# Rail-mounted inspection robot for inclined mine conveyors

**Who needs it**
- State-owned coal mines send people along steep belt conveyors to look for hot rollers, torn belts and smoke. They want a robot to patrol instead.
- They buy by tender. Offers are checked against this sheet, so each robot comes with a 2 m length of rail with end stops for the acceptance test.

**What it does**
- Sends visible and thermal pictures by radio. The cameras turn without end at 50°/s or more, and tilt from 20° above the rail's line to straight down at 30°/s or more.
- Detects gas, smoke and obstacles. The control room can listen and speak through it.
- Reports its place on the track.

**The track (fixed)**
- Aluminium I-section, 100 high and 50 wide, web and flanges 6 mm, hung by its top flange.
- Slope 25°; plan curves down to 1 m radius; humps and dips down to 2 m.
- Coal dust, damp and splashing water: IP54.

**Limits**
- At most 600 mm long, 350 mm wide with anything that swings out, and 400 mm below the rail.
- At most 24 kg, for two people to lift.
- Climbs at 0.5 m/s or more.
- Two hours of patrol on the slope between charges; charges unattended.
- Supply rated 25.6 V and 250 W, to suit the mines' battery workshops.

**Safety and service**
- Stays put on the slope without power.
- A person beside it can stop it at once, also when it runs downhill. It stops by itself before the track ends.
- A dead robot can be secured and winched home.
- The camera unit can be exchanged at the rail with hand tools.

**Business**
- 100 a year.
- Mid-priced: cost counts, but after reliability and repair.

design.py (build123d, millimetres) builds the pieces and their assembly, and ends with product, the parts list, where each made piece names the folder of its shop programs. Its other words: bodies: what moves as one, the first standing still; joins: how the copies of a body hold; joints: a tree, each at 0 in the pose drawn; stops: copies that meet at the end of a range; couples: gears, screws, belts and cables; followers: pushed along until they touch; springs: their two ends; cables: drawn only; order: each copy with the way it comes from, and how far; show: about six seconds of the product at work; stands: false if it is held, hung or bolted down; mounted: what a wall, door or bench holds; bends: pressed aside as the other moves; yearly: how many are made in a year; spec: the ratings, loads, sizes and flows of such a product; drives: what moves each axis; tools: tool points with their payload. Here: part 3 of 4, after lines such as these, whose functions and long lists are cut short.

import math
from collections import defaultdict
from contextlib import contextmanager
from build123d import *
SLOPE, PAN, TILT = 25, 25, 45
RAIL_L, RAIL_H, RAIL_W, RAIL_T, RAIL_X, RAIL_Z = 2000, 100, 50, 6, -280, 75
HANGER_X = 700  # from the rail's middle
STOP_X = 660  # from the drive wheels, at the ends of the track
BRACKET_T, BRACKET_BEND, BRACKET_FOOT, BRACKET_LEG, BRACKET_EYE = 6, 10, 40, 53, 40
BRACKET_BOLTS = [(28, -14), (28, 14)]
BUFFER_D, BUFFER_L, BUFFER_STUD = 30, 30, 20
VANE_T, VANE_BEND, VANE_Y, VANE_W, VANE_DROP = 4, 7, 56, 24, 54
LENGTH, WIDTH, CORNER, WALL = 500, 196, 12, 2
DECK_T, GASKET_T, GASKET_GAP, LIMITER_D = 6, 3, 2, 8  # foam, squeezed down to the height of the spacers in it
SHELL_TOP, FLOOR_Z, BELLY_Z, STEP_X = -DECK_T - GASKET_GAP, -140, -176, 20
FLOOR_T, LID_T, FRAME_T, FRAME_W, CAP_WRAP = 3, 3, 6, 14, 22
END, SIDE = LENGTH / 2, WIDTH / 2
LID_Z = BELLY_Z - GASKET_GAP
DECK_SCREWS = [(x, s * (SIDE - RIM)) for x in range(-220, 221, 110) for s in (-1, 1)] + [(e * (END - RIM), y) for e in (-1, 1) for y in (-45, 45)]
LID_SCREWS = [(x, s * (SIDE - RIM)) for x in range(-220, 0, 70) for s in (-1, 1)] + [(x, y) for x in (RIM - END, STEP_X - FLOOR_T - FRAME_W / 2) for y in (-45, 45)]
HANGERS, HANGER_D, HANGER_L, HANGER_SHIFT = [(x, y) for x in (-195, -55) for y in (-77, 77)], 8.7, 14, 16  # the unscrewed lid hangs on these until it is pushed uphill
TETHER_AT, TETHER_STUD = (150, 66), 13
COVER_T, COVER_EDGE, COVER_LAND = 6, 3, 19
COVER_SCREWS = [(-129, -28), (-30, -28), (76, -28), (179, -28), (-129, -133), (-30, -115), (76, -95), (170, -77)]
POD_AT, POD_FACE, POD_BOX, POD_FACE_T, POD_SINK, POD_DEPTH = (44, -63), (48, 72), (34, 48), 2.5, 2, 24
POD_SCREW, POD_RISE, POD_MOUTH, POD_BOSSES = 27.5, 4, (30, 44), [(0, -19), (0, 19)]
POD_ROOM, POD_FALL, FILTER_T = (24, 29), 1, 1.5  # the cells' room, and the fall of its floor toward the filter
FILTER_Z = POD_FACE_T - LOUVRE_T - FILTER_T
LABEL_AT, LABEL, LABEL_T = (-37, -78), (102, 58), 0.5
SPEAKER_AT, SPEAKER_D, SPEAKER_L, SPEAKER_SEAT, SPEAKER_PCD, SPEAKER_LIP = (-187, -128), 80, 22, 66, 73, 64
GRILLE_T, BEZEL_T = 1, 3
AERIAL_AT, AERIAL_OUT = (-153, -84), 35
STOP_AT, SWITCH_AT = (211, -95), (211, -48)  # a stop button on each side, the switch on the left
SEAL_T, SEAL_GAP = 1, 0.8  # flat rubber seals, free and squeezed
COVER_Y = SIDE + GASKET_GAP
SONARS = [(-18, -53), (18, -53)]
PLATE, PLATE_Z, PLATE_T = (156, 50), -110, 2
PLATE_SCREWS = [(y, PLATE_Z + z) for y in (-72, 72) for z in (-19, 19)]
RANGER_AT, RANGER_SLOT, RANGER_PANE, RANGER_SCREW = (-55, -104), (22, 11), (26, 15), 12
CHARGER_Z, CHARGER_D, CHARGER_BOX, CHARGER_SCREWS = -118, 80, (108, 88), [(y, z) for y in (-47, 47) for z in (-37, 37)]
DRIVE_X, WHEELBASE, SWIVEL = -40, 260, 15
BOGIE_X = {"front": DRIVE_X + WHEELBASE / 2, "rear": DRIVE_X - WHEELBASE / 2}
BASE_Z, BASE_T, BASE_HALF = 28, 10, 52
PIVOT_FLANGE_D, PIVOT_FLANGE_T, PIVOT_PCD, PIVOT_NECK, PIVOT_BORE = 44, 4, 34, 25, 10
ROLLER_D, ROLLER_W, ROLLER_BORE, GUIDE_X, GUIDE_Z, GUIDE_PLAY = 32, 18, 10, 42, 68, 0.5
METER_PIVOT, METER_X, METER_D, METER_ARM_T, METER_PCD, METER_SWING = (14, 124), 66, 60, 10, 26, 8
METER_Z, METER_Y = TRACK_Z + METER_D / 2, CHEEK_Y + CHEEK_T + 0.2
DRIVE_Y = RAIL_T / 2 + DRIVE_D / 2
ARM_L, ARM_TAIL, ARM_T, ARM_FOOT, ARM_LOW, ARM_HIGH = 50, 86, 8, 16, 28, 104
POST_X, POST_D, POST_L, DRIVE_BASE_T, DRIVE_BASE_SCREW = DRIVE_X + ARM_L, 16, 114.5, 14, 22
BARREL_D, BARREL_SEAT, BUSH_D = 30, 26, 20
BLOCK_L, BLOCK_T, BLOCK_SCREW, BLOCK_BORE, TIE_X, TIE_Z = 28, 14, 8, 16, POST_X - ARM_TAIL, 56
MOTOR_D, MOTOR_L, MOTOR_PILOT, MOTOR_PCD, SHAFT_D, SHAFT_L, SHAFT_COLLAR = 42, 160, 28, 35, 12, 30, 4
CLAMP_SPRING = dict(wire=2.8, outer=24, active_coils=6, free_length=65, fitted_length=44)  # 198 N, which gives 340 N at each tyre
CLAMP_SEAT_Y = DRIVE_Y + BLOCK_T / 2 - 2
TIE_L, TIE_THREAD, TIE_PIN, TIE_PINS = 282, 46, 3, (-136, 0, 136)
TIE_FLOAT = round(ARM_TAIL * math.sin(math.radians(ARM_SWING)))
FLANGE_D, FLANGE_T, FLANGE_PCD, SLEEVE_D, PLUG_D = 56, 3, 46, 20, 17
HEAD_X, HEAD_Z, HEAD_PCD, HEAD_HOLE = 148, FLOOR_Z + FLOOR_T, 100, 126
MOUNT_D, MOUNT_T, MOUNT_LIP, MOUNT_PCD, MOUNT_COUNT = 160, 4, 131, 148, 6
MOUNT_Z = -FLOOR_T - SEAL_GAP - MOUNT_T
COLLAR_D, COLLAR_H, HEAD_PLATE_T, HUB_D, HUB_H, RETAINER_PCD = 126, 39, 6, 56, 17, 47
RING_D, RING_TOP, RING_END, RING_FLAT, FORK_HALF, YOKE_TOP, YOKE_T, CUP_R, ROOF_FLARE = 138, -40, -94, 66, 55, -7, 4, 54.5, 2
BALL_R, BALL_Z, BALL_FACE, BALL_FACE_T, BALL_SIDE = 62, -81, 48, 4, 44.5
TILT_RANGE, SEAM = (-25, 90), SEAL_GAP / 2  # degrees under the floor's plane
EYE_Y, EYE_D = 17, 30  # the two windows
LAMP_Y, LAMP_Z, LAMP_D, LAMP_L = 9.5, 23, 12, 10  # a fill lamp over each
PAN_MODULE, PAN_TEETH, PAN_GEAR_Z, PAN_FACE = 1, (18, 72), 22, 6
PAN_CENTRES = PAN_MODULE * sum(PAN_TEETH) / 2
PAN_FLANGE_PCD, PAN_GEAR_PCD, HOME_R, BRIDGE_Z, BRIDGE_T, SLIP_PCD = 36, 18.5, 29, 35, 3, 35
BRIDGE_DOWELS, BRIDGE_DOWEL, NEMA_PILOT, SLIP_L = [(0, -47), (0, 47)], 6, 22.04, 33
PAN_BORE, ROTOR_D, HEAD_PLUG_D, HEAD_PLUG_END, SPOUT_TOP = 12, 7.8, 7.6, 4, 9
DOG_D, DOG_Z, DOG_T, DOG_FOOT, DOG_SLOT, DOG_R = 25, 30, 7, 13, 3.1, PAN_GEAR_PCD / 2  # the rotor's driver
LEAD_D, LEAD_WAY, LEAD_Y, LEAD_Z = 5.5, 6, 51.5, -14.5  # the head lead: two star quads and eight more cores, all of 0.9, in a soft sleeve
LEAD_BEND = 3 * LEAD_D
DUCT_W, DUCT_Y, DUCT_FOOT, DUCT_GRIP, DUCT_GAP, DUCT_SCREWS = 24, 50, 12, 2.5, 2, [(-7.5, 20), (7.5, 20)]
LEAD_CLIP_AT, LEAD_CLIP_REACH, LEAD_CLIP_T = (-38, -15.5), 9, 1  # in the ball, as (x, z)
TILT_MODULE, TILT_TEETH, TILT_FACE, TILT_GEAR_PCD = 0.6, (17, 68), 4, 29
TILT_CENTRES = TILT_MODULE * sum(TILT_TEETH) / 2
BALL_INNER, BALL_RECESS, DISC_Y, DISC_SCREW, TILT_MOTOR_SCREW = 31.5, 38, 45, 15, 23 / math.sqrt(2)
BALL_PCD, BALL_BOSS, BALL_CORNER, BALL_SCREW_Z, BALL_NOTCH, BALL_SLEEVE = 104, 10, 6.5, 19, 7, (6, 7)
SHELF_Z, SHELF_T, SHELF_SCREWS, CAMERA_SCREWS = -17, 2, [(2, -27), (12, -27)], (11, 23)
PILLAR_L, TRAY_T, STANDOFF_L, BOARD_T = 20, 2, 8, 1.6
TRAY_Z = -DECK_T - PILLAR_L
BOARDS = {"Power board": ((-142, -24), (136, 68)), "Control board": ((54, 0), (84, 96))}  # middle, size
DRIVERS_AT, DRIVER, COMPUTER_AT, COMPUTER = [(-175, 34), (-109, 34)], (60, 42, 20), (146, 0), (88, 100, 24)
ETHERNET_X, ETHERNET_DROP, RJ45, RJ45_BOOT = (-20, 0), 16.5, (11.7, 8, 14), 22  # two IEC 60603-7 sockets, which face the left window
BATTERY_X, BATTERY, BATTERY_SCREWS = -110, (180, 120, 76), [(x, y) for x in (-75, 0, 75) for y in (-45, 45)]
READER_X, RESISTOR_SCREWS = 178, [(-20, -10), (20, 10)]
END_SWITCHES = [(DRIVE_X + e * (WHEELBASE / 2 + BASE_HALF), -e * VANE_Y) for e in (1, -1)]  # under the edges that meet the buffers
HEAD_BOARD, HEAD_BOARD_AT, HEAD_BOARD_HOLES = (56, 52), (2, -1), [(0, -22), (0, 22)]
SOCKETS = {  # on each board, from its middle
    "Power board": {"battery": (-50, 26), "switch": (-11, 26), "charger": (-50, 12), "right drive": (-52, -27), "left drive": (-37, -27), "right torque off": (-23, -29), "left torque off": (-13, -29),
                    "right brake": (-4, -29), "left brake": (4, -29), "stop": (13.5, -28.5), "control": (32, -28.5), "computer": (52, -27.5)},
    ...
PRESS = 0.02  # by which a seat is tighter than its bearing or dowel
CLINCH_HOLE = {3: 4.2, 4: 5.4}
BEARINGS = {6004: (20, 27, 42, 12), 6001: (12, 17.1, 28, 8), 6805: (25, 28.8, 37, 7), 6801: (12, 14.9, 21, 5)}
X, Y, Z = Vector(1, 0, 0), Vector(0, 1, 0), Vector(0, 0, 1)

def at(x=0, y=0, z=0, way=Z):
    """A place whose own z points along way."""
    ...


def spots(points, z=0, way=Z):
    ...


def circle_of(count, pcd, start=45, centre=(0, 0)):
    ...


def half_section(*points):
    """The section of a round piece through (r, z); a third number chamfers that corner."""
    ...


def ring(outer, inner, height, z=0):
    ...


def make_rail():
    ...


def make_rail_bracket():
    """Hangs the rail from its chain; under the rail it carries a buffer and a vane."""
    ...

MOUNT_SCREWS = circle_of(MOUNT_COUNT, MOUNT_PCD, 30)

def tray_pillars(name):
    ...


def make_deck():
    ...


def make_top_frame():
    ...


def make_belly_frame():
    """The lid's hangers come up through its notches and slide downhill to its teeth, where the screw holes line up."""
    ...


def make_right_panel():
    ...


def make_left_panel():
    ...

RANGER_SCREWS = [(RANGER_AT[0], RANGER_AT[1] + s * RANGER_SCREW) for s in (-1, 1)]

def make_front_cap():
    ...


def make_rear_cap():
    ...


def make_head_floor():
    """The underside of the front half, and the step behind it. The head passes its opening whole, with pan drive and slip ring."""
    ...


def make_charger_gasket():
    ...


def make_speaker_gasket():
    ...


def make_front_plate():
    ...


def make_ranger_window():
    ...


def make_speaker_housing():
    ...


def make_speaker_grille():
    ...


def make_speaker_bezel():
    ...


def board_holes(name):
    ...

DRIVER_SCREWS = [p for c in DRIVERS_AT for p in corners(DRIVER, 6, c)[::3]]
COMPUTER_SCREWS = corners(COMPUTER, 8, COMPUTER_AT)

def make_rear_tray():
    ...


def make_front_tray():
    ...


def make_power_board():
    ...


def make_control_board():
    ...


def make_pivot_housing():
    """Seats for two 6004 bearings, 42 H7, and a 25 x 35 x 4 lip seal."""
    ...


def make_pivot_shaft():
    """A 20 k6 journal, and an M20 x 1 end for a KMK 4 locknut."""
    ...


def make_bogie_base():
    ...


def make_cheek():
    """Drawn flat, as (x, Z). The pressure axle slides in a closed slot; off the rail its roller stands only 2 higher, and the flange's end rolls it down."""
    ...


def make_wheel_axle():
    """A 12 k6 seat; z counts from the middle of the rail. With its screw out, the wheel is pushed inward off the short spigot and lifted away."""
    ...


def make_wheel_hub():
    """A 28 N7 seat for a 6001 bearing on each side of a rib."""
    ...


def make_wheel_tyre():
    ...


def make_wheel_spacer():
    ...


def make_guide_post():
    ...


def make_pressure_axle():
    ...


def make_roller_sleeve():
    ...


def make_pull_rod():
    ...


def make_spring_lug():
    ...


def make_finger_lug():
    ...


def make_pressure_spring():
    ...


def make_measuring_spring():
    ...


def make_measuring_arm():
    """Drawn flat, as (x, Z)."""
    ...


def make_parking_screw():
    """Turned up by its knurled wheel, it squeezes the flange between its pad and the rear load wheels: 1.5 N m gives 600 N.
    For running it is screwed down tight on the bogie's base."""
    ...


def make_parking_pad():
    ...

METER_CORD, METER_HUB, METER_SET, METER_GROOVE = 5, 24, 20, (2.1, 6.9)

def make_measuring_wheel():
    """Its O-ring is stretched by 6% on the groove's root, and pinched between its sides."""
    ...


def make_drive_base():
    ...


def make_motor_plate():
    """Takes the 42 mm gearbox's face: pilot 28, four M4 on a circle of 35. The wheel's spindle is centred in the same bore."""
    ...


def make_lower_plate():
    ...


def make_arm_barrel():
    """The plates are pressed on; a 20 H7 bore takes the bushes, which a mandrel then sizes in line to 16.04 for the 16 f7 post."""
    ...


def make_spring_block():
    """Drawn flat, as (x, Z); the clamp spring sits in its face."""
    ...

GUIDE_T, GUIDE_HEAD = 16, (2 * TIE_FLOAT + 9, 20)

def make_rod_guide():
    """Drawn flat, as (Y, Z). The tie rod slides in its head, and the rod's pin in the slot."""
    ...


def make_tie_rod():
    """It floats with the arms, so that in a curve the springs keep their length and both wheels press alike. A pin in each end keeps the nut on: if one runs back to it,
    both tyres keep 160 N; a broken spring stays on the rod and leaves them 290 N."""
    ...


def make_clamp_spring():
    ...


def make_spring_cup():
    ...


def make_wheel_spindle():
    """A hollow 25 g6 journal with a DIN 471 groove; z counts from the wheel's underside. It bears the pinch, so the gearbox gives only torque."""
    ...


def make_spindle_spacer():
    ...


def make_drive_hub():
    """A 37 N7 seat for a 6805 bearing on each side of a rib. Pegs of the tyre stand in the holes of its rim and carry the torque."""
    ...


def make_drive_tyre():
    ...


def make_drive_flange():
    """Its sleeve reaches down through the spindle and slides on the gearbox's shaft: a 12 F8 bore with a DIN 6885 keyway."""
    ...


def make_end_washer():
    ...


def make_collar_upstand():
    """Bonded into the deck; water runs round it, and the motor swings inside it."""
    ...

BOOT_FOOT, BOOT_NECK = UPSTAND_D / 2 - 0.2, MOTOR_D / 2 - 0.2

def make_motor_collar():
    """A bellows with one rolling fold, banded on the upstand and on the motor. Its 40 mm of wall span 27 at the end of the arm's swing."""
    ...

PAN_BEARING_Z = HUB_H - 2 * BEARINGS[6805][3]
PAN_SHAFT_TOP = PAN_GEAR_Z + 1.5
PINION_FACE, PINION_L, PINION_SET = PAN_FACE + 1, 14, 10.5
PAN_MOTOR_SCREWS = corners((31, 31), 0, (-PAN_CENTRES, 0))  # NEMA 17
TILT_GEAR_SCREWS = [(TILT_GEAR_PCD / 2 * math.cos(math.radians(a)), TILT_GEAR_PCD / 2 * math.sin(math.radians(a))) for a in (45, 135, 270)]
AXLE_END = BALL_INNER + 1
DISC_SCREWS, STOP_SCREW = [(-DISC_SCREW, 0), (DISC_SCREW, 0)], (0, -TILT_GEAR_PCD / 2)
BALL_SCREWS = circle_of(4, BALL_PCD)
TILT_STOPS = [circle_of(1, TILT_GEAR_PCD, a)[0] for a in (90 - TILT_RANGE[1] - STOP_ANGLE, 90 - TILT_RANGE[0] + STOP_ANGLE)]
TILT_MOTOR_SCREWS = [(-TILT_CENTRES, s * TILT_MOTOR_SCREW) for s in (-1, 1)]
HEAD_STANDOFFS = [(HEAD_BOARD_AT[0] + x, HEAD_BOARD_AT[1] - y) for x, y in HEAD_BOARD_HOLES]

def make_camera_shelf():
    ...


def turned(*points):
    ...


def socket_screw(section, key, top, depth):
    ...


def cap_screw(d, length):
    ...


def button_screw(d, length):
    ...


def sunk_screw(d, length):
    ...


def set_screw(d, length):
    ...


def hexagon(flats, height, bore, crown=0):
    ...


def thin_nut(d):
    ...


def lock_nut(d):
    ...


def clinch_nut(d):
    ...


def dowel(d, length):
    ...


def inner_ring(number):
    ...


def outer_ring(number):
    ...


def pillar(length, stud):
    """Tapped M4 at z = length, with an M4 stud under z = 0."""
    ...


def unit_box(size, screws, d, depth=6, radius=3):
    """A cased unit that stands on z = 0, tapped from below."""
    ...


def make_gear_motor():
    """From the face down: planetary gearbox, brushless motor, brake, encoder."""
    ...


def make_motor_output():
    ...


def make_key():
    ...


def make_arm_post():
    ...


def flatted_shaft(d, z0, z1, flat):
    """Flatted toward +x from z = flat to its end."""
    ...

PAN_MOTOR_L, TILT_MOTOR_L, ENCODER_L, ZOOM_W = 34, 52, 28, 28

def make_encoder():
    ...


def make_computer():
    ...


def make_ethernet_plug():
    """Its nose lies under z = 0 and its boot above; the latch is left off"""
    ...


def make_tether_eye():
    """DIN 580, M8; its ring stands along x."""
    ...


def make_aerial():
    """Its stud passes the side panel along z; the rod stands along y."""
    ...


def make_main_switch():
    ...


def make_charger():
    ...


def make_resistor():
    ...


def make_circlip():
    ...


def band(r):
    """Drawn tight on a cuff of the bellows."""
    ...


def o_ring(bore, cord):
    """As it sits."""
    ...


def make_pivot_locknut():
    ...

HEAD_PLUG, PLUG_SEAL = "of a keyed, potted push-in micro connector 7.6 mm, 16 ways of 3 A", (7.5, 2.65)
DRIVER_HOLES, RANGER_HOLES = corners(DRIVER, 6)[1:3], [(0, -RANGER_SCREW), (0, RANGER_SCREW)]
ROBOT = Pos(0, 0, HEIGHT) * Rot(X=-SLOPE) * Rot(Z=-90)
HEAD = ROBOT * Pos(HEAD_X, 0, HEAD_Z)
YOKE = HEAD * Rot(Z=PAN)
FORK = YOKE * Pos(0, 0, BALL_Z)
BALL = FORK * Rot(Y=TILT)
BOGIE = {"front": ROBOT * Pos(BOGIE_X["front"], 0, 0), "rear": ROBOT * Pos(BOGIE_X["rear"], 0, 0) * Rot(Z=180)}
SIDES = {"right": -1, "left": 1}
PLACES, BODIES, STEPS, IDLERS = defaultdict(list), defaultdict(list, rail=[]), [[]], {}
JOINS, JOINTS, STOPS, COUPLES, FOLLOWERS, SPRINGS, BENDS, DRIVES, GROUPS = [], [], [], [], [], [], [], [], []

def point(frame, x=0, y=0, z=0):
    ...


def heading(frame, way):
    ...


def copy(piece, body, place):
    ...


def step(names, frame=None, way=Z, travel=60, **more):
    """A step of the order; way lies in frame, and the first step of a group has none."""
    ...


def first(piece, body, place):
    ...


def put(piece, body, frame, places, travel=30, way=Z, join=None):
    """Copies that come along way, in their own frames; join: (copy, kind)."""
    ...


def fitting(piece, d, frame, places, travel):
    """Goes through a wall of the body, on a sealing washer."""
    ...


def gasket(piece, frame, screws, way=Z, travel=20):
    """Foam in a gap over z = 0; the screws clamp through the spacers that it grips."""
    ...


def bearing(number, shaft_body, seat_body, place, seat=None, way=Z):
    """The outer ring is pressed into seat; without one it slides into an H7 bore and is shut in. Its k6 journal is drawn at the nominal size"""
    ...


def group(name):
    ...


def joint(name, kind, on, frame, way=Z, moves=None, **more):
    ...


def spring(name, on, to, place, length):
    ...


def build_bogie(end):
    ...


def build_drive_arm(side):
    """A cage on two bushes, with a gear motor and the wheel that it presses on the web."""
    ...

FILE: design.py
def build_pinch_drive():
    put("Drive base", "body", ROBOT, at(POST_X), 190)
    put("Cap screw M6x20", "body", ROBOT, spots([(POST_X, s * DRIVE_BASE_SCREW) for s in (-1, 1)], -DECK_T, -Z))
    put("Arm post", "body", ROBOT, spots([(POST_X, s * DRIVE_Y) for s in (-1, 1)]), 190)
    put("Cap screw M8x20", "body", ROBOT, spots([(POST_X, s * DRIVE_Y) for s in (-1, 1)], -DECK_T, -Z))
    guide = put("Rod guide", "body", ROBOT, at(TIE_X - GUIDE_T / 2, way=X), 190, Y)
    put("Cap screw M6x16", "body", ROBOT, at(TIE_X, 0, -DECK_T, -Z))
    for side in SIDES:
        build_drive_arm(side)
    rod = put("Tie rod", "tie", ROBOT, at(TIE_X, -TIE_L / 2, TIE_Z, Y), TIE_L + 20)
    pin = put("Spring pin", "tie", ROBOT, at(TIE_X + 7, 0, TIE_Z, -X), 25, join=(rod, "press"))
    joint("tie", "slide", "body", ROBOT * Pos(TIE_X, 0, TIE_Z), Y, range=[-TIE_FLOAT, TIE_FLOAT])
    STOPS.extend({"joint": "tie", "at": s * TIE_FLOAT, "between": [pin, guide]} for s in (-1, 1))


def close_pinch():
    """The pinch is open only while a rope, made fast uphill, holds the tether eye, and its nuts are turned only with the parking screw shut.
    To hang the robot: rope it, roll it on from the upper end, shut the parking screw, set the springs, open the screw and take the rope off.
    To bring a dead one home: shut the parking screw, rope it, run both nuts out to their pins, take up the rope, open the screw and winch."""
    for side, s in SIDES.items():
        seat, length = ROBOT * at(TIE_X, s * CLAMP_SEAT_Y, TIE_Z, s * Y), CLAMP_SPRING["fitted_length"]
        spring(put("Clamp spring", f"{side} arm", seat, at(), 60), f"{side} arm", "tie", seat, length)
        put("Spring cup", "tie", seat, at(z=length))
        put("Locknut M8", "tie", seat, at(z=length + 3))
        put("Spring pin", "tie", ROBOT, at(TIE_X + 7, s * TIE_PINS[-1], TIE_Z, -X), 25, join=("Tie rod-1", "press"))


def build_tray(name, board_name, units, grommets=()):
    """units: (piece, middle, screws)."""
    under = TRAY_Z - TRAY_T
    put("Pillar M4x20", "body", ROBOT, spots(tray_pillars(name), -DECK_T, -Z), 60)
    with group(f"{name} tray"):
        sheet = first(f"{name.title()} tray", "body", ROBOT * Pos(0, 0, TRAY_Z))
        put("Standoff M3x8", "body", ROBOT, spots(board_holes(board_name), TRAY_Z, -Z), 20, -Z, (sheet, "press"))
        put(board_name, "body", ROBOT, at(*BOARDS[board_name][0], TRAY_Z - STANDOFF_L, -Z))
        put("Button screw M3x6", "body", ROBOT, spots(board_holes(board_name), TRAY_Z - STANDOFF_L - BOARD_T, -Z))
        for piece, centres, screws in units:
            put(piece, "body", ROBOT, spots(centres, under, -Z))
            put("Button screw M3x6", "body", ROBOT, spots(screws, TRAY_Z))
        if grommets:
            put("Grommet", "body", ROBOT, spots(grommets, TRAY_Z), join=(sheet, "press"))
    step([f"@{name} tray"], ROBOT, -Z, 70)
    put("Button screw M4x10", "body", ROBOT, spots(tray_pillars(name), under, -Z), 45)


def build_deck():
    with group("deck"):
        first("Deck", "body", ROBOT)
        fitting("Tag reader", 12, ROBOT, [at(READER_X)], 30)
        fitting("End switch", 12, ROBOT, spots(END_SWITCHES), 40)
        put("Thin nut M12x1", "body", ROBOT, spots([(READER_X, 0), *END_SWITCHES], -DECK_T, -Z), 60)
        put("Tether eye", "body", ROBOT, at(*TETHER_AT))
        put("Nut M8", "body", ROBOT, at(*TETHER_AT, -DECK_T, -Z))
        build_pinch_drive()
        for end in BOGIE:
            build_bogie(end)
        put("Braking resistor", "body", ROBOT, at(DRIVE_X, 0, -DECK_T, -Z), 60)
        put("Button screw M3x8", "body", ROBOT, spots([(DRIVE_X + x, y) for x, y in RESISTOR_SCREWS], -DECK_T - 2.5, -Z), 60)
        build_tray("rear", "Power board", [("Servo driver", DRIVERS_AT, DRIVER_SCREWS)])
        build_tray("front", "Control board", [("Computer", [COMPUTER_AT], COMPUTER_SCREWS)], END_SWITCHES[:1])


def build_ball():
    shelf_under = SHELF_Z - SHELF_T
    with group("cameras"):
        shelf = first("Camera shelf", "ball", BALL)
        put("Clinch nut M3", "ball", BALL, [at(x, BALL_INNER - SHELF_T, z, -Y) for x, z in SHELF_SCREWS], 15, join=(shelf, "press"))
        put("Standoff M3x8", "ball", BALL, spots(HEAD_STANDOFFS, SHELF_Z, -Z), 20, -Z, (shelf, "press"))
        zoom = put("Zoom camera", "ball", BALL, at(0, -EYE_Y, SHELF_Z), 40)
        put("Gap pad", "ball", BALL, at(20, -EYE_Y - ZOOM_W / 2, 0, -Y), join=(zoom, "glue"))  # leads its heat into the right half
        put("Thermal camera", "ball", BALL, at(0, EYE_Y, SHELF_Z), 40)
        put("Button screw M2.5x6", "ball", BALL, spots([(x, s * EYE_Y) for x in CAMERA_SCREWS for s in (-1, 1)], shelf_under, -Z))
        put("Head board", "ball", BALL, at(*HEAD_BOARD_AT, SHELF_Z - STANDOFF_L, -Z))
        put("Button screw M3x6", "ball", BALL, spots(HEAD_STANDOFFS, SHELF_Z - STANDOFF_L - BOARD_T, -Z))
    for side, s in SIDES.items():
        frame = BALL * at(way=s * Y)
        with group(f"{side} ball"):
            half = first(f"{side.title()} ball", "ball", frame)
            put("Fill lamp", "ball", frame, at(BALL_FACE, -s * LAMP_Z, LAMP_Y, X), join=(half, "glue"))
            put("Thermal window" if s > 0 else "Camera window", "ball", frame, at(BALL_FACE - 2, 0, EYE_Y, X), join=(half, "glue"))
            if s > 0:
                put("Dowel 3x12", "ball", frame, spots(TILT_STOPS, BALL_SIDE - 12), join=(half, "press"))
                step(["@cameras"], frame, -Z, 70)
                put("Button screw M3x10", "ball", frame, spots([(x, -z) for x, z in SHELF_SCREWS], BALL_RECESS))
                clip = BALL * at(LEAD_CLIP_AT[0], BALL_INNER, LEAD_CLIP_AT[1], -Y) * Rot(Z=225)
                put("Pillar M4x20", "ball", clip, Rot(Z=30), 70)
                put("Lead clip", "ball", clip, at(z=PILLAR_L), 50)
                put("Button screw M4x10", "ball", clip, at(z=PILLAR_L + 2 * LEAD_CLIP_T), 60)
            else:
                fixed_ring = bearing(6801, "yoke", "ball", frame * Pos(0, 0, BALL_RECESS - BEARINGS[6801][3]), half)
                face = frame * Pos(-TILT_CENTRES, 0, BALL_INNER)
                _, shaft = units = [copy("Tilt motor", "ball", face * Rot(Z=45)), copy("Tilt motor shaft", "tilt pinion", face)]
                step(units, frame, -Z, 70)
                put("Button screw M2.5x10", "ball", frame, spots(TILT_MOTOR_SCREWS, BALL_RECESS))
                pinion = put("Tilt pinion", "tilt pinion", face, at(z=DISC_Y - 0.5 - TILT_FACE - 1 - BALL_INNER), join=(shaft, "glue"))
    right, left = FORK * at(way=-Y), FORK * at(way=Y) * Rot(Z=180)
    with group("geared disc"):
        disc = first("Tilt disc", "yoke", right)
        gear = put("Tilt gear", "yoke", right, at(z=DISC_Y - TILT_FACE), 20, -Z)
        put("Button screw M3x8", "yoke", right, spots(TILT_GEAR_SCREWS, DISC_Y - TILT_FACE, -Z))
        put("Labyrinth ring", "yoke", right, at(), 30, -Z, (disc, "glue"))
    with group("cable disc"):
        cable_disc = first("Cable disc", "yoke", left)
        put("Labyrinth ring", "yoke", left, at(), 30, -Z, (cable_disc, "glue"))
        put("Cap screw M3x5", "yoke", left, at(*STOP_SCREW, DISC_Y, -Z))
        JOINS.append([bearing(6801, "yoke", "ball", left * Pos(0, 0, BALL_RECESS - BEARINGS[6801][3]), way=-Z), cable_disc, "press"])
        put("Cable bush", "yoke", left, at(z=AXLE_END), join=(cable_disc, "press"))
    with group("geared half"):  # the axle is pressed in while the half is open, with a 14 mm sleeve under the bearing's inner ring
        step(["@right ball"])
        step(["@geared disc"], right, Z, 30)
        JOINS.append([fixed_ring, disc, "press"])
    with group("ball"):  # the head lead's slim plug is drawn out through the left axle before the halves are shut
        step(["@left ball"])
        put("Dowel sleeve", "ball", BALL, [at(x, BALL_SLEEVE[1] / 2, z, -Y) for x, z in BALL_SCREWS], 80)
        put("Ball gasket", "ball", BALL, at(0, SEAL_T / 2, 0, -Y), 80)
        step(["@geared half"], BALL, -Y, 80)
        put("Button screw M3x30", "ball", BALL, [at(x, BALL_SCREW_Z, z, Y) for x, z in BALL_SCREWS], 60)
        step(["@cable disc"], left, Z, 30)  # it gives 0.5 mm to enter the fork, whose screws draw it out again
        duct = put("Lead duct", "yoke", YOKE, at(), 60, (Y + Z).normalized())
        put("Button screw M3x8", "yoke", left, spots(DUCT_SCREWS, DUCT_Y + DUCT_GRIP))
        plug = put("Head plug", "yoke", YOKE, at(z=HEAD_PLUG_END), join=(duct, "glue"))
        put("Plug seal", "yoke", YOKE, at(z=SPOUT_TOP + PLUG_SEAL[1] / 2), join=(plug, "press"))
    joint("tilt", "hinge", "yoke", FORK, Y, "ball", range=[a - TILT for a in TILT_RANGE])  # its stops lie 2 degrees beyond
    joint("tilt pinion", "hinge", "ball", BALL * Pos(-TILT_CENTRES, 0, 0), Y)
    COUPLES.append({"follows": "tilt pinion", "drive": "tilt", "ratio": TILT_TEETH[1] / TILT_TEETH[0], "between": [pinion, gear]})
    DRIVES.append({"joint": "tilt", "by": units, "rated": 0.24, "peak": 0.32, "speed": 40})

def build_head():
    """The head is built and tried on the bench, with its pan drive and slip ring. On the robot, four screws in the fork free the ball, which unplugs
    as it is drawn down; six in the flange free the whole head, once its five leads are unplugged through the side windows."""
    build_ball()
    with group("yoke"):
        first("Pan yoke", "yoke", YOKE)
        shaft = put("Pan shaft", "yoke", YOKE, at())
        put("Sunk screw M4x8", "yoke", YOKE, spots(circle_of(4, PAN_FLANGE_PCD), YOKE_TOP - YOKE_T, -Z), 90)
        step(["@ball"], YOKE, -Z, 90)
        for s in (-1, 1):
            put("Button screw M4x20", "yoke", FORK, [at(i * DISC_SCREW, s * RING_FLAT, 0, s * Y) for i in (-1, 1)])
    top = BRIDGE_Z + BRIDGE_T
    face = HEAD * at(-PAN_CENTRES, 0, top, -Z)
    clocked = Rot(Z=180 / PAN_TEETH[0])
    with group("pan bridge"):
        first("Pan bridge", "body", HEAD * Pos(0, 0, BRIDGE_Z))
        step(units := [copy("Pan motor", "body", face), copy("Pan motor shaft", "pan pinion", face * Rot(X=180) * clocked * Rot(X=180))], HEAD, Z, 40)
        put("Button screw M3x6", "body", HEAD, spots(PAN_MOTOR_SCREWS, BRIDGE_Z, -Z))
        hub = HEAD * Pos(-PAN_CENTRES, 0, PAN_GEAR_Z - 0.5) * clocked
        pinion = put("Pan pinion", "pan pinion", hub, at(), 30, -Z)
        put("Set screw M3x4", "pan pinion", hub, at(6, 0, PINION_SET, X), 12)
        put("Home sensor", "body", HEAD, at(HOME_R, 0, PAN_GEAR_Z + PAN_FACE + 2), 50)
        put("Thin nut M8x1", "body", HEAD, at(HOME_R, 0, top) * Rot(Z=30))
    with group("slip ring"):
        step([copy("Slip ring", "body", HEAD * Pos(0, 0, top)), copy("Slip ring rotor", "yoke", YOKE * Pos(0, 0, top) * Rot(Y=180))])
        driver = put("Rotor driver", "yoke", YOKE, at(), 40, -Z)
        put("Set screw M3x8", "yoke", YOKE, at(0.5 - ROTOR_D / 2 - 8, 0, DOG_Z + DOG_T / 2, -X))
        put("Head socket", "yoke", YOKE, at(z=HEAD_PLUG_END + 10), 30, -Z, (driver, "glue"))
    with group("head"):
        base = first("Head base", "body", HEAD)
        put("Head gasket", "body", HEAD, at(z=MOUNT_Z + MOUNT_T + (SEAL_GAP - SEAL_T) / 2))
        put(f"Dowel {BRIDGE_DOWEL}x50", "body", HEAD, spots(BRIDGE_DOWELS, -HEAD_PLATE_T), join=(base, "press"))
        put("Pan seal", "body", HEAD, at(z=-1.4), 50, -Z, (base, "press"))
        for k in (0, 1):
            JOINS.append([bearing(6805, "yoke", "body", HEAD * Pos(0, 0, PAN_BEARING_Z + 7 * k)), shaft, "press"])
        put("Bearing retainer", "body", HEAD, at(z=HUB_H))
        put("Button screw M3x8", "body", HEAD, spots(circle_of(3, RETAINER_PCD, 0), HUB_H + 2))
        step(["@yoke"], HEAD, -Z, 70)
        gear = put("Pan gear", "yoke", YOKE, at())
        put("Button screw M3x10", "yoke", YOKE, spots(circle_of(3, PAN_GEAR_PCD, 60), PAN_GEAR_Z + PAN_FACE))
        put("Home magnet", "yoke", YOKE, at(HOME_R, 0, PAN_GEAR_Z + PAN_FACE - 3), join=(gear, "glue"))
        put("Dowel 3x12", "yoke", YOKE, at(DOG_R, 0, PAN_SHAFT_TOP + 0.5), join=(gear, "press"))
        put("Pillar M4x35", "body", HEAD, spots(circle_of(4, HEAD_PCD)), 60)
        step(["@pan bridge"], HEAD, Z, 60)
        put("Button screw M4x10", "body", HEAD, spots(circle_of(4, HEAD_PCD), top), 50)
        step(["@slip ring"], HEAD, Z, 70)
        put("Button screw M3x6", "body", HEAD, spots(circle_of(3, SLIP_PCD, 60), top + 2.4), 50)
    joint("pan", "hinge", "body", HEAD, moves="yoke")  # endless, through the slip ring
    joint("pan pinion", "hinge", "body", hub)
    COUPLES.append({"follows": "pan pinion", "drive": "pan", "ratio": -PAN_TEETH[1] / PAN_TEETH[0], "between": [pinion, gear]})
    DRIVES.append({"joint": "pan", "by": units, "rated": 0.55, "peak": 0.8, "speed": 60})


RIGHT, LEFT = ROBOT * at(0, -SIDE, 0, -Y), ROBOT * at(0, SIDE, 0, Y) * Rot(X=180)  # the outer faces, as (X, Z)
FRONT, REAR = ROBOT * at(END, way=X), ROBOT * Rot(Z=180) * at(END, way=X)  # the outer faces, as (Y, Z)


def build_shell():
    with group("right panel"):
        right = first("Right panel", "body", RIGHT * Pos(0, 0, -WALL))
        put("Clinch nut M4", "body", RIGHT, spots(COVER_SCREWS, -WALL, -Z), join=(right, "press"))
        put("Clinch nut M3", "body", RIGHT, spots(circle_of(4, SPEAKER_PCD, centre=SPEAKER_AT), -WALL, -Z), join=(right, "press"))
    with group("left panel"):
        left = first("Left panel", "body", LEFT)
        put("Clinch nut M4", "body", LEFT, spots(COVER_SCREWS, WALL), join=(left, "press"))
    with group("front cap"):
        front = first("Front cap", "body", ROBOT * Pos(END, 0, 0))
        put("Clinch nut M3", "body", FRONT, spots(PLATE_SCREWS, -WALL, -Z), join=(front, "press"))
    with group("head floor"):
        floor = first("Head floor", "body", ROBOT)
        put("Clinch nut M4", "body", HEAD, spots(MOUNT_SCREWS), join=(floor, "press"))
    with group("shell"):  # TIG seams, ground flush
        top = first("Top frame", "body", ROBOT * Pos(0, 0, SHELL_TOP - FRAME_T))
        step(["@right panel"], ROBOT, -Y, 30)
        step(["@left panel"], ROBOT, Y, 30)
        belly = put("Belly frame", "body", ROBOT, at(z=BELLY_Z), 30, -Z)
        step(["@head floor"], ROBOT, -Z, 60)
        step(["@front cap"], ROBOT, X, 40)
        rear = put("Rear cap", "body", ROBOT * Rot(Z=180), at(END), 40, X)
        JOINS.extend([a, b, "weld"] for a in (right, left) for b in (top, belly, floor, front, rear))
        JOINS.extend([a, b, "weld"] for a, b in ((front, top), (rear, top), (front, floor), (rear, belly), (floor, belly)))
        with group("front plate"):
            plate = first("Front plate", "body", FRONT)
            put("Ranger window", "body", FRONT, at(*RANGER_AT, -WALL), 10, -Z, (plate, "glue"))
        step(["@front plate"], FRONT, Z, 20)
        put("Button screw M3x6", "body", FRONT, spots(PLATE_SCREWS, PLATE_T))
        put("Laser ranger", "body", FRONT, at(*RANGER_AT, -WALL, -Z))
        put("Button screw M3x8", "body", FRONT, spots(RANGER_SCREWS, PLATE_T))
        for face in (FRONT, REAR):
            fitting("Ultrasonic sensor", 16, face, spots(SONARS), 40)
            put("Thin nut M16x1", "body", face, spots(SONARS, -WALL, -Z), 40)
        inside = REAR * Pos(0, CHARGER_Z, -WALL) * Rot(X=180)
        gasket("Charger gasket", inside, CHARGER_SCREWS)
        put("Charging receiver", "body", REAR, at(0, CHARGER_Z, -WALL - GASKET_GAP), 30, -Z)
        put("Button screw M4x10", "body", REAR, spots([(y, CHARGER_Z + z) for y, z in CHARGER_SCREWS]))
        fitting("Stop button", 22, LEFT, [at(*STOP_AT, 0, -Z)], 50)
        fitting("Main switch", 22, LEFT, [at(*SWITCH_AT, 0, -Z)], 50)
        put("Button ring", "body", LEFT, spots([STOP_AT, SWITCH_AT], WALL), 45)
        fitting("Stop button", 22, RIGHT, [at(*STOP_AT)], 50)
        put("Button ring", "body", RIGHT, at(*STOP_AT, -WALL, -Z), 45)
        speaker = RIGHT * Pos(*SPEAKER_AT)
        put("Grommet", "body", RIGHT, at(*SPEAKER_AT, -WALL, -Z), join=(right, "press"))
        put("Speaker gasket", "body", speaker, at(z=(SEAL_GAP - SEAL_T) / 2))
        put("Speaker housing", "body", speaker, at())
        put("Speaker", "body", speaker, at(z=SPEAKER_L - 3))
        put("Speaker grille", "body", speaker, at(z=SPEAKER_L))
        put("Speaker bezel", "body", speaker, at(z=SPEAKER_L + GRILLE_T))
        put("Button screw M3x30", "body", speaker, spots(circle_of(4, SPEAKER_PCD), SPEAKER_L + GRILLE_T + BEZEL_T), 40)
        fitting("Aerial", 12, RIGHT, [at(*AERIAL_AT)], 30)
        put("Thin nut M12x1", "body", RIGHT, at(*AERIAL_AT, -WALL, -Z))
        gasket("Deck gasket", ROBOT * Pos(0, 0, SHELL_TOP), DECK_SCREWS, travel=100)


def build_cover(side):
    s = SIDES[side]
    face = ROBOT * at(0, s * COVER_Y, 0, s * Y)  # its y is -s times Z
    flip = lambda points: [(x, -s * z) for x, z in points]
    pod = face * Pos(*flip([POD_AT])[0], COVER_T - POD_SINK) * Rot(Z=90 + 90 * s)
    with group(f"{side} pod"):
        pocket = first("Sensor pod", "body", pod)
        put("Gas module" if s < 0 else "Air module", "body", pod, at(z=-POD_DEPTH), 30, -Z, (pocket, "glue"))
        put("Tapping screw 2.9x9.5", "body", pod, spots(POD_BOSSES, -POD_DEPTH - 2, -Z))
        put("Pod filter", "body", pod, at(z=FILTER_Z))
        put("Pod louvre", "body", pod, at(z=FILTER_Z + FILTER_T))
        put("Tapping screw 2.9x13", "body", pod, spots(POD_BOSSES, POD_FACE_T))
    with group(f"{side} cover"):
        cover = first(f"{side.title()} cover", "body", face)
        step([f"@{side} pod"], face, Z, 50)
        JOINS.append([pocket, cover, "glue"])
        put("Button screw M3x6", "body", pod, spots([(0, -POD_SCREW), (0, POD_SCREW)], POD_FACE_T))
        if s < 0:
            put("Label", "body", face, at(*LABEL_AT, COVER_T), join=(cover, "glue"))
    gasket("Cover gasket", ROBOT * at(0, s * (SIDE + GASKET_GAP / 2) + GASKET_GAP / 2, 0, -Y), COVER_SCREWS, way=-s * Z)
    step([f"@{side} cover"], face, Z, 60)
    put("Button screw M4x16", "body", face, spots(flip(COVER_SCREWS), COVER_T))


TRAVEL = STOP_X - VANE_T - BUFFER_L - WHEELBASE / 2 - BASE_HALF
ETHERNET_SOCKETS = [(COMPUTER_AT[0] + x, COMPUTER_AT[1] + COMPUTER[1] / 2, TRAY_Z - TRAY_T - ETHERNET_DROP) for x in ETHERNET_X]


def build_end_stop(s, base):
    """s is 1 uphill and -1 downhill."""
    stop = ROBOT * Pos(DRIVE_X, 0, RAIL_Z) * Rot(Z=90 - 90 * s) * at(STOP_X, 0, 0, -Z)
    put("Rail bracket", "rail", stop, at())
    put("Button screw M6x12", "rail", stop, spots(BRACKET_BOLTS, BRACKET_T))
    put("Switch vane", "rail", stop, at(), 20, -X)
    buffer = put("Buffer", "rail", stop, at(-VANE_T, 0, BRACKET_EYE, -X))
    put("Locknut M8", "rail", stop, at(BRACKET_T, 0, BRACKET_EYE, X))
    STOPS.append({"joint": "travel", "at": s * TRAVEL, "between": [base, buffer]})


# Screws and plain nuts go in with threadlocker, which also seals those that pass the skin; the pull rods with the strong grade.
# The metal faces of pivot housings, drive base, rod guide, tether eye and front plate are bedded in flange sealant. Neither is drawn
def build_robot():
    joint("travel", "slide", "rail", ROBOT, X, "body", range=[-TRAVEL, TRAVEL])
    build_deck()
    build_shell()
    build_head()
    with group("battery"):
        lid = first("Belly lid", "body", ROBOT * Pos(0, 0, LID_Z - LID_T))
        put("Standoff M6x14", "body", ROBOT, spots(HANGERS, LID_Z - LID_T), 20, -Z, (lid, "press"))
        put("Heavy washer", "body", ROBOT, spots(HANGERS, LID_Z - LID_T + HANGER_L))
        put("Button screw M6x12", "body", ROBOT, spots(HANGERS, LID_Z - LID_T + HANGER_L + 3))
        put("Battery", "body", ROBOT, at(BATTERY_X, 0, LID_Z))
        put("Button screw M5x10", "body", ROBOT, spots([(BATTERY_X + x, y) for x, y in BATTERY_SCREWS], LID_Z - LID_T, -Z))
        gasket("Belly gasket", ROBOT * Pos(0, 0, LID_Z), LID_SCREWS, travel=90)
    with group("robot"):
        step(["@deck"])
        step(["@shell"], ROBOT, -Z, 160)
        put("Button screw M4x12", "body", ROBOT, spots(DECK_SCREWS), 40)
        step(["@battery"], path=[heading(ROBOT, way) for way in (-2.5 * Z, HANGER_SHIFT * X, -190 * Z)])
        put("Button screw M4x10", "body", ROBOT, spots(LID_SCREWS, LID_Z - LID_T, -Z))
        step(["@head"], HEAD, -Z, 130)
        put("Button screw M4x12", "body", HEAD, spots(MOUNT_SCREWS, MOUNT_Z, -Z), 150)
        put("Ethernet plug", "body", ROBOT, [at(*p, Y) for p in ETHERNET_SOCKETS], 70, join=("Computer-1", "press"))
        for side in SIDES:  # last, for the leads are plugged through their openings
            build_cover(side)
    rail = ROBOT * Pos(RAIL_X, 0, RAIL_Z)
    first("Rail", "rail", rail)
    for turn in (0, 180):
        hanger = rail * Rot(Z=turn) * Pos(HANGER_X, 0, RAIL_H)
        put("Rail bracket", "rail", hanger, at())
        put("Button screw M6x12", "rail", hanger, spots(BRACKET_BOLTS, BRACKET_T))
    build_end_stop(-1, "Bogie base-2")
    step(["@robot"], ROBOT, X, RAIL_L / 2 + 20)
    close_pinch()
    build_end_stop(1, "Bogie base-1")


def cable(d, *ways, finish="black rubber", bend=None):
    """A cable along straight runs with bends of a good three diameters; each way is (body, frame, corners)."""
    knots = [(body, Vector(point(frame, *p))) for body, frame, points in ways for p in points]
    runs = [b[1] - a[1] for a, b in zip(knots, knots[1:])]
    wants = [0, *[(bend or 3.3 * d) * math.tan(math.radians(a.get_angle(b)) / 2) for a, b in zip(runs, runs[1:])], 0]
    through = [(*knots[0], runs[0])]
    for k, (body, corner) in enumerate(knots[1:-1]):
        before, after = runs[k], runs[k + 1]
        reach = wants[k + 1] * min(1, *[(runs[n].length - 0.3) / (wants[n] + wants[n + 1]) for n in (k, k + 1)])
        through += [(body, corner - before.normalized() * reach, before), (body, corner + after.normalized() * reach, after)]
    through.append((*knots[-1], runs[-1]))
    return {"d": d, "finish": finish, "through": [[body, [round(v, 2) for v in p], [round(v, 4) for v in way.normalized()]] for body, p, way in through]}


def head_lead():
    """Fast in the duct as far as the axle's bush. In the ball, a free loop of 190 mm between bush and clip takes the tilt: 300 degrees a metre each way,
    in a torsion cable made for 360. From the clip it runs level into the board's socket."""
    (x0, y0), (x, y) = HEAD_BOARD_AT, SOCKETS["Head board"]["slip ring"]
    lane, level = y0 - y, SHELF_Z - STANDOFF_L - BOARD_T - 2.5
    slant = sum(LEAD_CLIP_AT) - LEAD_CLIP_REACH * math.sqrt(2)  # x + z through the clip
    duct = [(0, 0, HEAD_PLUG_END), (0, 0, LEAD_Z), (0, LEAD_Y, LEAD_Z), (0, LEAD_Y, BALL_Z)]
    loop = [(0, 6.5, 0), (3.5, 6.5, 33.5), (3.5, -27, 33.5), (-30, -27, 29), (-30, lane, 29), (-52, lane, 7), (-52, lane, slant + 52), (slant - level, lane, level), (x0 + x - 5, lane, level)]
    return cable(LEAD_D, ("yoke", YOKE, duct), ("ball", BALL, loop), bend=LEAD_BEND)


def lead(d, *points, **more):
    return cable(d, ("body", ROBOT, points), **more)


def socket(board_name, name, lane):
    """The plug on a socket, and the point under it at the height of its cable's lane."""
    head = board_name == "Head board"
    (x0, y0), (x, y) = HEAD_BOARD_AT if head else BOARDS[board_name][0], SOCKETS[board_name][name]
    face = (SHELF_Z if head else TRAY_Z) - STANDOFF_L - BOARD_T
    return [(x0 + x, y0 - y, face - (3 if head else 6)), (x0 + x, y0 - y, lane)]


def port(centre, size, x, y, lane):
    """Likewise on a unit under a tray."""
    return [(centre[0] + x, centre[1] + y, z) for z in (TRAY_Z - TRAY_T - size[2], lane)]


def harness():
    power, control, head = (lambda name, lane, b=b: socket(b, name, lane) for b in SOCKETS)
    right, left, computer = (lambda x, y, lane, u=u: port(*u, x, y, lane) for u in [(DRIVERS_AT[0], DRIVER), (DRIVERS_AT[1], DRIVER), (COMPUTER_AT, COMPUTER)])
    bridge, sonar_back = HEAD_Z + BRIDGE_Z + BRIDGE_T, END + SEAL_GAP - 24
    motor_end, pod_back = ARM_HIGH - MOTOR_L, COVER_Y + COVER_T - POD_SINK - POD_DEPTH - 8
    meter, pivot = BOGIE_X["front"] + METER_X, BOGIE_X["front"]
    return [
        lead(6, *power("battery", -82), (-70, -50, -82), (-70, -50, LID_Z + BATTERY[2]), finish="red rubber"),
        lead(4, *power("charger", -88), (WALL + GASKET_GAP + 18 - END, -36, -88)),
        lead(5, *power("switch", -90), (-153, 40, -90), (SWITCH_AT[0], 40, -90), (SWITCH_AT[0], 40, SWITCH_AT[1]), (SWITCH_AT[0], SIDE + SEAL_GAP - 34, SWITCH_AT[1]), finish="red rubber"),
        lead(4.5, *power("stop", STOP_AT[1]), (-100, 27, STOP_AT[1]), (STOP_AT[0], 27, STOP_AT[1]), (STOP_AT[0], SIDE + SEAL_GAP - 38, STOP_AT[1]), finish="yellow rubber"),
        lead(3, *[(STOP_AT[0] + 6, s * (SIDE + SEAL_GAP - 38), STOP_AT[1]) for s in (1, -1)], finish="yellow rubber"),  # puts the right stop button in series
        lead(5, *power("right drive", -72), *right(-14, 6, -72)[::-1], finish="red rubber"),
        lead(5, *power("left drive", -78), *left(-18, -4, -78)[::-1], finish="red rubber"),
        *[lead(3, *power(f"{side} torque off", -58), *driver(x, -12, -58)[::-1], finish="yellow rubber") for side, driver, x in (("right", right, 19), ("left", left, -24))],
        *[cable(6, ("body", ROBOT, [*driver(16, 6, -82), *via]), (f"{side} arm", ROBOT, [(DRIVE_X, SIDES[side] * DRIVE_Y, -82), (DRIVE_X, SIDES[side] * DRIVE_Y, motor_end)]), finish="orange rubber")
          for side, driver, via in (("right", right, [(-110, -20, -82)]), ("left", left, []))],
        *[cable(3, ("body", ROBOT, power(f"{side} brake", lane)), (f"{side} arm", ROBOT, [(DRIVE_X - 11, s * DRIVE_Y, z) for z in (lane, motor_end)]), finish="yellow rubber")
          for (side, s), lane in zip(SIDES.items(), (-76, -72))],
        lead(3, *left(20, -12, -62), (DRIVE_X - 12, 0, -62), (DRIVE_X - 12, 0, -DECK_T - 16)),
        lead(3, *right(8, 15, -62), *left(-8, 15, -62)[::-1]),
        lead(4, *power("control", -68), (-70, -20, -68), *control("power", -68)[::-1]),
        lead(4, *power("computer", -73), (-70, -8, -73), (40, -8, -73), (70, -36, -73), *computer(-32, -36, -73)[::-1]),
        lead(3, *left(2, -12, -64), (-70, -12, -64), *control("drives", -64)[::-1]),
        lead(3, *control("computer", -63), *computer(-30, 30, -63)[::-1]),
        lead(3, *control("pan motor", -72), (68, 6, -72), (HEAD_X - PAN_CENTRES - 21, 6, -72)),
        lead(3, *control("slip ring", -80), (HEAD_X, -27, -80), (HEAD_X, -11, -80)),
        *[lead(3, (HEAD_X + off, 0, bridge + SLIP_L), (HEAD_X + off, 0, -55.5), (x + 18, y + 35, -55.5), (x, y + 35, z), (x, y + RJ45_BOOT, z), finish="blue rubber")
          for off, (x, y, z) in zip((-4, 4), ETHERNET_SOCKETS)],
        lead(2.5, *control("home", -68), (HEAD_X + HOME_R, 28, -68), (HEAD_X + HOME_R, 0, -68), (HEAD_X + HOME_R, 0, HEAD_Z + PAN_GEAR_Z + PAN_FACE + 26)),
        cable(3, ("measuring arm", ROBOT, [(meter, -METER_Y - METER_ARM_T - ENCODER_L, METER_Z), (meter, -90, METER_Z)]),
              ("front bogie", ROBOT, [(meter, -90, 54), (pivot + 28.5, -90, 54), (pivot + 28.5, 0, 54), (pivot, 0, 54)]),
              ("body", ROBOT, [(pivot, 0, -21), (-6, 0, -21), (-6, 0, -58), *control("encoder", -58)[::-1]])),
        *[lead(3, (sonar_back, y, z), (sonar_back - 14, y, z), (196, y - 12, -59 - k * 3.5), *control("front sonars", -59 - k * 3.5)[::-1]) for k, (y, z) in enumerate(SONARS)],
        *[lead(3, (-sonar_back, y, z), (14 - sonar_back, y, z), (-198, y, -60), (-90, 16 + k * 4, -68), *control("rear sonars", -68)[::-1]) for k, (y, z) in enumerate(SONARS)],
        lead(3, *control("ranger", -66), (208, RANGER_AT[0], -66), (208, *RANGER_AT), (END - WALL - 16, *RANGER_AT)),
        *[lead(3, *control(pod, POD_AT[1]), (POD_AT[0], s * pod_back, POD_AT[1])) for pod, s in (("gas pod", -1), ("air pod", 1))],
        lead(3, (POD_AT[0] + 4.5, pod_back, POD_AT[1]), (POD_AT[0] + 4.5, 54, POD_AT[1]), (POD_AT[0] + 20, 54, -76), *computer(-16, 42, -76)[::-1]),
        lead(2.5, *control("tags", -59.5), (204, 36, -59.5), (204, 36, -23), (READER_X, 0, -23), (READER_X, 0, SEAL_GAP - 14)),
        lead(3, *control("front end", -67), (68, -34, -67), (*END_SWITCHES[0], -67), (*END_SWITCHES[0], SEAL_GAP - 22)),
        lead(3, *control("rear end", -88), (*END_SWITCHES[1], -88), (*END_SWITCHES[1], SEAL_GAP - 22)),
        lead(3, *computer(-12, -40, -93), (110, -66, -93), (SPEAKER_AT[0], -76, -93), (SPEAKER_AT[0], -76, SPEAKER_AT[1]), (SPEAKER_AT[0], 19 - SIDE - SPEAKER_L, SPEAKER_AT[1])),
        lead(3, *computer(4, -40, AERIAL_AT[1]), (126, -64, AERIAL_AT[1]), (AERIAL_AT[0], -64, AERIAL_AT[1]), (AERIAL_AT[0], 12 - SEAL_GAP - SIDE, AERIAL_AT[1])),
        head_lead(),
        cable(2, ("ball", BALL, [*head("tilt motor", -38), (-31, -16, -38), (-31, -16, -14.3)])),
        *[cable(2, ("ball", BALL, [*head(name, -40), (25, s * 24, -40), (39, s * 23, -23), (39, s * 23, -14), (BALL_FACE - 4.5 - lens, s * 23, -14)])) for name, s, lens in (("zoom", -1, 12), ("thermal", 1, 14))],
        *[cable(1, ("ball", BALL * Pos(0, beside, 0), [*head(f"{side} lamp", -35), (33, 0.5 + 2 * s, -31), (34, 0.5 + 2 * s, 16), (32, s * LAMP_Y, LAMP_Z), (BALL_FACE - LAMP_L, s * LAMP_Y, LAMP_Z)]), finish=f"{colour} rubber")
          for side, s in SIDES.items() for beside, colour in ((-0.8, "red"), (0.8, "black"))],
    ]


def patrol(travel, pan, tilt, seconds):
    return {"move": {"travel": travel, "pan": pan, "tilt": tilt, **{name: round(travel * turn, 1) for name, turn in IDLERS.items()}}, "seconds": seconds}


def placed(piece, solid):
    return [place * solid for place in PLACES[piece]]


build_robot()

if __name__ == "__main__":
    assembly = Compound(children=[
        *placed("Rail", make_rail()),  # Rail
        *placed("Rail bracket", make_rail_bracket()),  # Rail bracket
        *placed("Deck", make_deck()),  # Deck
        *placed("Sealing washer 12", ring(18, 12, SEAL_T)),  # Sealing washer 12
        *placed("Tag reader", turned((0, -14), (6, -14), (6, 0), (20, 0), (20, 12, 2), (0, 12))),  # Tag reader
        *placed("End switch", turned((0, -22), (6, -22), (6, 0), (9, 0), (9, 4), (6, 4), (6, 15, 0.5), (0, 15))),  # End switch
        *placed("Thin nut M12x1", thin_nut(12)),  # Thin nut M12x1
        *placed("Tether eye", make_tether_eye()),  # Tether eye
        *placed("Nut M8", hexagon(13, 6.8, 8)),  # Nut M8
        *placed("Drive base", make_drive_base()),  # Drive base
        *placed("Cap screw M6x20", cap_screw(6, 20)),  # Cap screw M6x20
        *placed("Arm post", make_arm_post()),  # Arm post
        *placed("Cap screw M8x20", cap_screw(8, 20)),  # Cap screw M8x20
        *placed("Rod guide", make_rod_guide()),  # Rod guide
        *placed("Cap screw M6x16", cap_screw(6, 16)),  # Cap screw M6x16
        *placed("Arm barrel", make_arm_barrel()),  # Arm barrel
        *placed("Lower plate", make_lower_plate()),  # Lower plate
        *placed("Spring block", make_spring_block()),  # Spring block
        *placed("Motor plate", make_motor_plate()),  # Motor plate
        *placed("Button screw M5x16", button_screw(5, 16)),  # Button screw M5x16
        *placed("Arm bush", turned((8.02, -14), (BUSH_D / 2 + PRESS, -14, 0.4), (BUSH_D / 2 + PRESS, 0), (12, 0), (12, 2), (8.02, 2))),  # Arm bush
        *placed("Gear motor", make_gear_motor()),  # Gear motor
        *placed("Motor output", make_motor_output()),  # Motor output
        *placed("Key", make_key()),  # Key
        *placed("Button screw M4x16", button_screw(4, 16)),  # Button screw M4x16
        *placed("Motor collar", make_motor_collar()),  # Motor collar
        *placed("Collar upstand", make_collar_upstand()),  # Collar upstand
        *placed("Upstand band", band(BOOT_FOOT)),  # Upstand band
        *placed("Motor band", band(BOOT_NECK)),  # Motor band
        *placed("End washer", make_end_washer()),  # End washer
        *placed("Sunk screw M5x12", sunk_screw(5, 12)),  # Sunk screw M5x12
        *placed("Drive hub", make_drive_hub()),  # Drive hub
        *placed("Drive tyre", make_drive_tyre()),  # Drive tyre
        *placed("Wheel spindle", make_wheel_spindle()),  # Wheel spindle
        *placed("Spindle spacer", make_spindle_spacer()),  # Spindle spacer
        *placed("Circlip", make_circlip()),  # Circlip
        *placed("Drive flange", make_drive_flange()),  # Drive flange
        *placed("Flange plug", turned((0, -4), (PLUG_D / 2 + 0.2, -4, 0.5), (PLUG_D / 2 + 0.2, 0), (11, 0), (11, 1.5, 0.5), (0, 1.5))),  # Flange plug
        *placed("Tie rod", make_tie_rod()),  # Tie rod
        *placed("Spring pin", turned((0.9, 0), (TIE_PIN / 2 + 0.03, 0, 0.3), (TIE_PIN / 2 + 0.03, 14, 0.3), (0.9, 14))),  # Spring pin
        *placed("Clamp spring", make_clamp_spring()),  # Clamp spring
        *placed("Spring cup", make_spring_cup()),  # Spring cup
        *placed("Locknut M8", lock_nut(8)),  # Locknut M8
        *placed("Wheel hub", make_wheel_hub()),  # Wheel hub
        *placed("Wheel tyre", make_wheel_tyre()),  # Wheel tyre
        *placed("Bearing 6001 inner", inner_ring(6001)),  # Bearing 6001 inner
        *placed("Bearing 6001 outer", outer_ring(6001)),  # Bearing 6001 outer
        *placed("Wheel spacer", make_wheel_spacer()),  # Wheel spacer
        *placed("Wheel axle", make_wheel_axle()),  # Wheel axle
        *placed("Cheek", make_cheek()),  # Cheek
        *placed("Pressure axle", make_pressure_axle()),  # Pressure axle
        *placed("Roller ring", ring(15, ROLLER_BORE, ROLLER_W)),  # Roller ring
        *placed("Pressure roller", turned((7.55, 0.5), (ROLLER_D / 2, 0.5, 1.5), (ROLLER_D / 2, ROLLER_W - 0.5, 1.5), (7.55, ROLLER_W - 0.5))),  # Pressure roller
        *placed("Roller sleeve", make_roller_sleeve()),  # Roller sleeve
        *placed("Bogie base", make_bogie_base()),  # Bogie base
        *placed("Pivot shaft", make_pivot_shaft()),  # Pivot shaft
        *placed("Button screw M4x10", button_screw(4, 10)),  # Button screw M4x10
        *placed("Grommet", turned((1.5, -4), (5.2, -4, 0.5), (5.2, 0), (7, 0), (7, 1.5, 0.5), (1.5, 1.5))),  # Grommet
        *placed("Dowel 3x12", dowel(3, 12)),  # Dowel 3x12
        *placed("Cap screw M5x16", cap_screw(5, 16)),  # Cap screw M5x16
        *placed("Pull rod", make_pull_rod()),  # Pull rod
        *placed("Guide post", make_guide_post()),  # Guide post
        *placed("Guide roller", turned((7.55, 0.5), (ROLLER_D / 2, 0.5, 1.5), (ROLLER_D / 2, ROLLER_W - 0.5, 1.5), (7.55, ROLLER_W - 0.5))),  # Guide roller
        *placed("Heavy washer", ring(17, 6.4, 3)),  # Heavy washer
        *placed("Button screw M6x60", button_screw(6, 60)),  # Button screw M6x60
        *placed("Measuring arm", make_measuring_arm()),  # Measuring arm
        *placed("Encoder", make_encoder()),  # Encoder
        *placed("Encoder shaft", flatted_shaft(6, -10, 20, 11)),  # Encoder shaft
        *placed("Button screw M3x16", button_screw(3, 16)),  # Button screw M3x16
        *placed("Measuring wheel", make_measuring_wheel()),  # Measuring wheel
        *placed("Set screw M3x4", set_screw(3, 4)),  # Set screw M3x4
        *placed("Measuring tyre", o_ring(METER_D - 2 * METER_CORD, METER_CORD)),  # Measuring tyre
        *placed("Washer M6", ring(12, 6.4, 1.6)),  # Washer M6
        *placed("Shoulder screw", socket_screw(half_section((0, -21.5), (2.5, -21.5, 0.5), (2.5, -12), (3, -12), (3, 0), (5, 0), (5, 4.5, 0.5), (0, 4.5)), 3, 4.5, 2.5)),  # Shoulder screw
        *placed("Measuring spring", make_measuring_spring()),  # Measuring spring
        *placed("Spring lug", make_spring_lug()),  # Spring lug
        *placed("Finger lug", make_finger_lug()),  # Finger lug
        *placed("Cap screw M4x12", cap_screw(4, 12)),  # Cap screw M4x12
        *placed("Pressure spring", make_pressure_spring()),  # Pressure spring
        *placed("Locknut M6", lock_nut(6)),  # Locknut M6
        *placed("Pivot housing", make_pivot_housing()),  # Pivot housing
        *placed("Dowel 5x16", dowel(5, 16)),  # Dowel 5x16
        *placed("Pivot seal", ring(35.2, PIVOT_NECK - 0.4, 4)),  # Pivot seal
        *placed("Bearing 6004 inner", inner_ring(6004)),  # Bearing 6004 inner
        *placed("Bearing 6004 outer", outer_ring(6004)),  # Bearing 6004 outer
        *placed("Pivot locknut", make_pivot_locknut()),  # Pivot locknut
        *placed("Blind grommet", turned((0, -4), (5.2, -4, 0.5), (5.2, 0), (7, 0), (7, 1.5, 0.5), (0, 1.5))),  # Blind grommet
        *placed("Parking screw", make_parking_screw()),  # Parking screw
        *placed("Parking pad", make_parking_pad()),  # Parking pad
        *placed("Braking resistor", make_resistor()),  # Braking resistor
        *placed("Button screw M3x8", button_screw(3, 8)),  # Button screw M3x8
        *placed("Pillar M4x20", pillar(PILLAR_L, 6)),  # Pillar M4x20
        *placed("Rear tray", make_rear_tray()),  # Rear tray
        *placed("Standoff M3x8", ring(CLINCH_HOLE[3], 3, STANDOFF_L)),  # Standoff M3x8
        *placed("Power board", make_power_board()),  # Power board
        *placed("Button screw M3x6", button_screw(3, 6)),  # Button screw M3x6
        *placed("Servo driver", unit_box(DRIVER, DRIVER_HOLES, 3)),  # Servo driver
        *placed("Front tray", make_front_tray()),  # Front tray
        *placed("Control board", make_control_board()),  # Control board

        *placed("Computer", make_computer()),  # Computer
        *placed("Ethernet plug", make_ethernet_plug()),  # Ethernet plug
        *placed("Right panel", make_right_panel()),  # Right panel
        *placed("Clinch nut M4", clinch_nut(4)),  # Clinch nut M4
        *placed("Clinch nut M3", clinch_nut(3)),  # Clinch nut M3
        *placed("Left panel", make_left_panel()),  # Left panel
        *placed("Front cap", make_front_cap()),  # Front cap
        *placed("Top frame", make_top_frame()),  # Top frame
        *placed("Belly frame", make_belly_frame()),  # Belly frame
        *placed("Head floor", make_head_floor()),  # Head floor
        *placed("Rear cap", make_rear_cap()),  # Rear cap
        *placed("Front plate", make_front_plate()),  # Front plate
        *placed("Ranger window", make_ranger_window()),  # Ranger window
        *placed("Laser ranger", unit_box((26, 30, 16), RANGER_HOLES, 3)),  # Laser ranger
        *placed("Sealing washer 16", ring(22, 16, SEAL_T)),  # Sealing washer 16
        *placed("Ultrasonic sensor", turned((0, -24), (8, -24), (8, 0), (11, 0), (11, 2, 0.5), (7, 2), (7, 1.4), (0, 1.4))),  # Ultrasonic sensor
        *placed("Thin nut M16x1", thin_nut(16)),  # Thin nut M16x1
        *placed("Charger gasket", make_charger_gasket()),  # Charger gasket
        *placed("Charging receiver", make_charger()),  # Charging receiver
        *placed("Sealing washer 22", ring(29, 22, SEAL_T)),  # Sealing washer 22
        *placed("Stop button", turned((0, -38), (10.5, -38), (10.5, -14), (11, -14), (11, 0), (14.5, 0), (14.5, 8), (9, 10), (9, 19), (16, 21), (16, 30, 3), (0, 31))),  # Stop button
        *placed("Button ring", ring(28, 22, 6)),  # Button ring
        *placed("Main switch", make_main_switch()),  # Main switch
        *placed("Speaker gasket", make_speaker_gasket()),  # Speaker gasket
        *placed("Speaker housing", make_speaker_housing()),  # Speaker housing
        *placed("Speaker", turned((0, -16), (18, -16), (18, -8), (29, 0), (SPEAKER_SEAT / 2, 0), (SPEAKER_SEAT / 2, 3), (29, 3), (9, -5), (0, -3))),  # Speaker
        *placed("Speaker grille", make_speaker_grille()),  # Speaker grille
        *placed("Speaker bezel", make_speaker_bezel()),  # Speaker bezel
        *placed("Button screw M3x30", button_screw(3, 30)),  # Button screw M3x30
        *placed("Aerial", make_aerial()),  # Aerial
        *placed("Camera shelf", make_camera_shelf()),  # Camera shelf
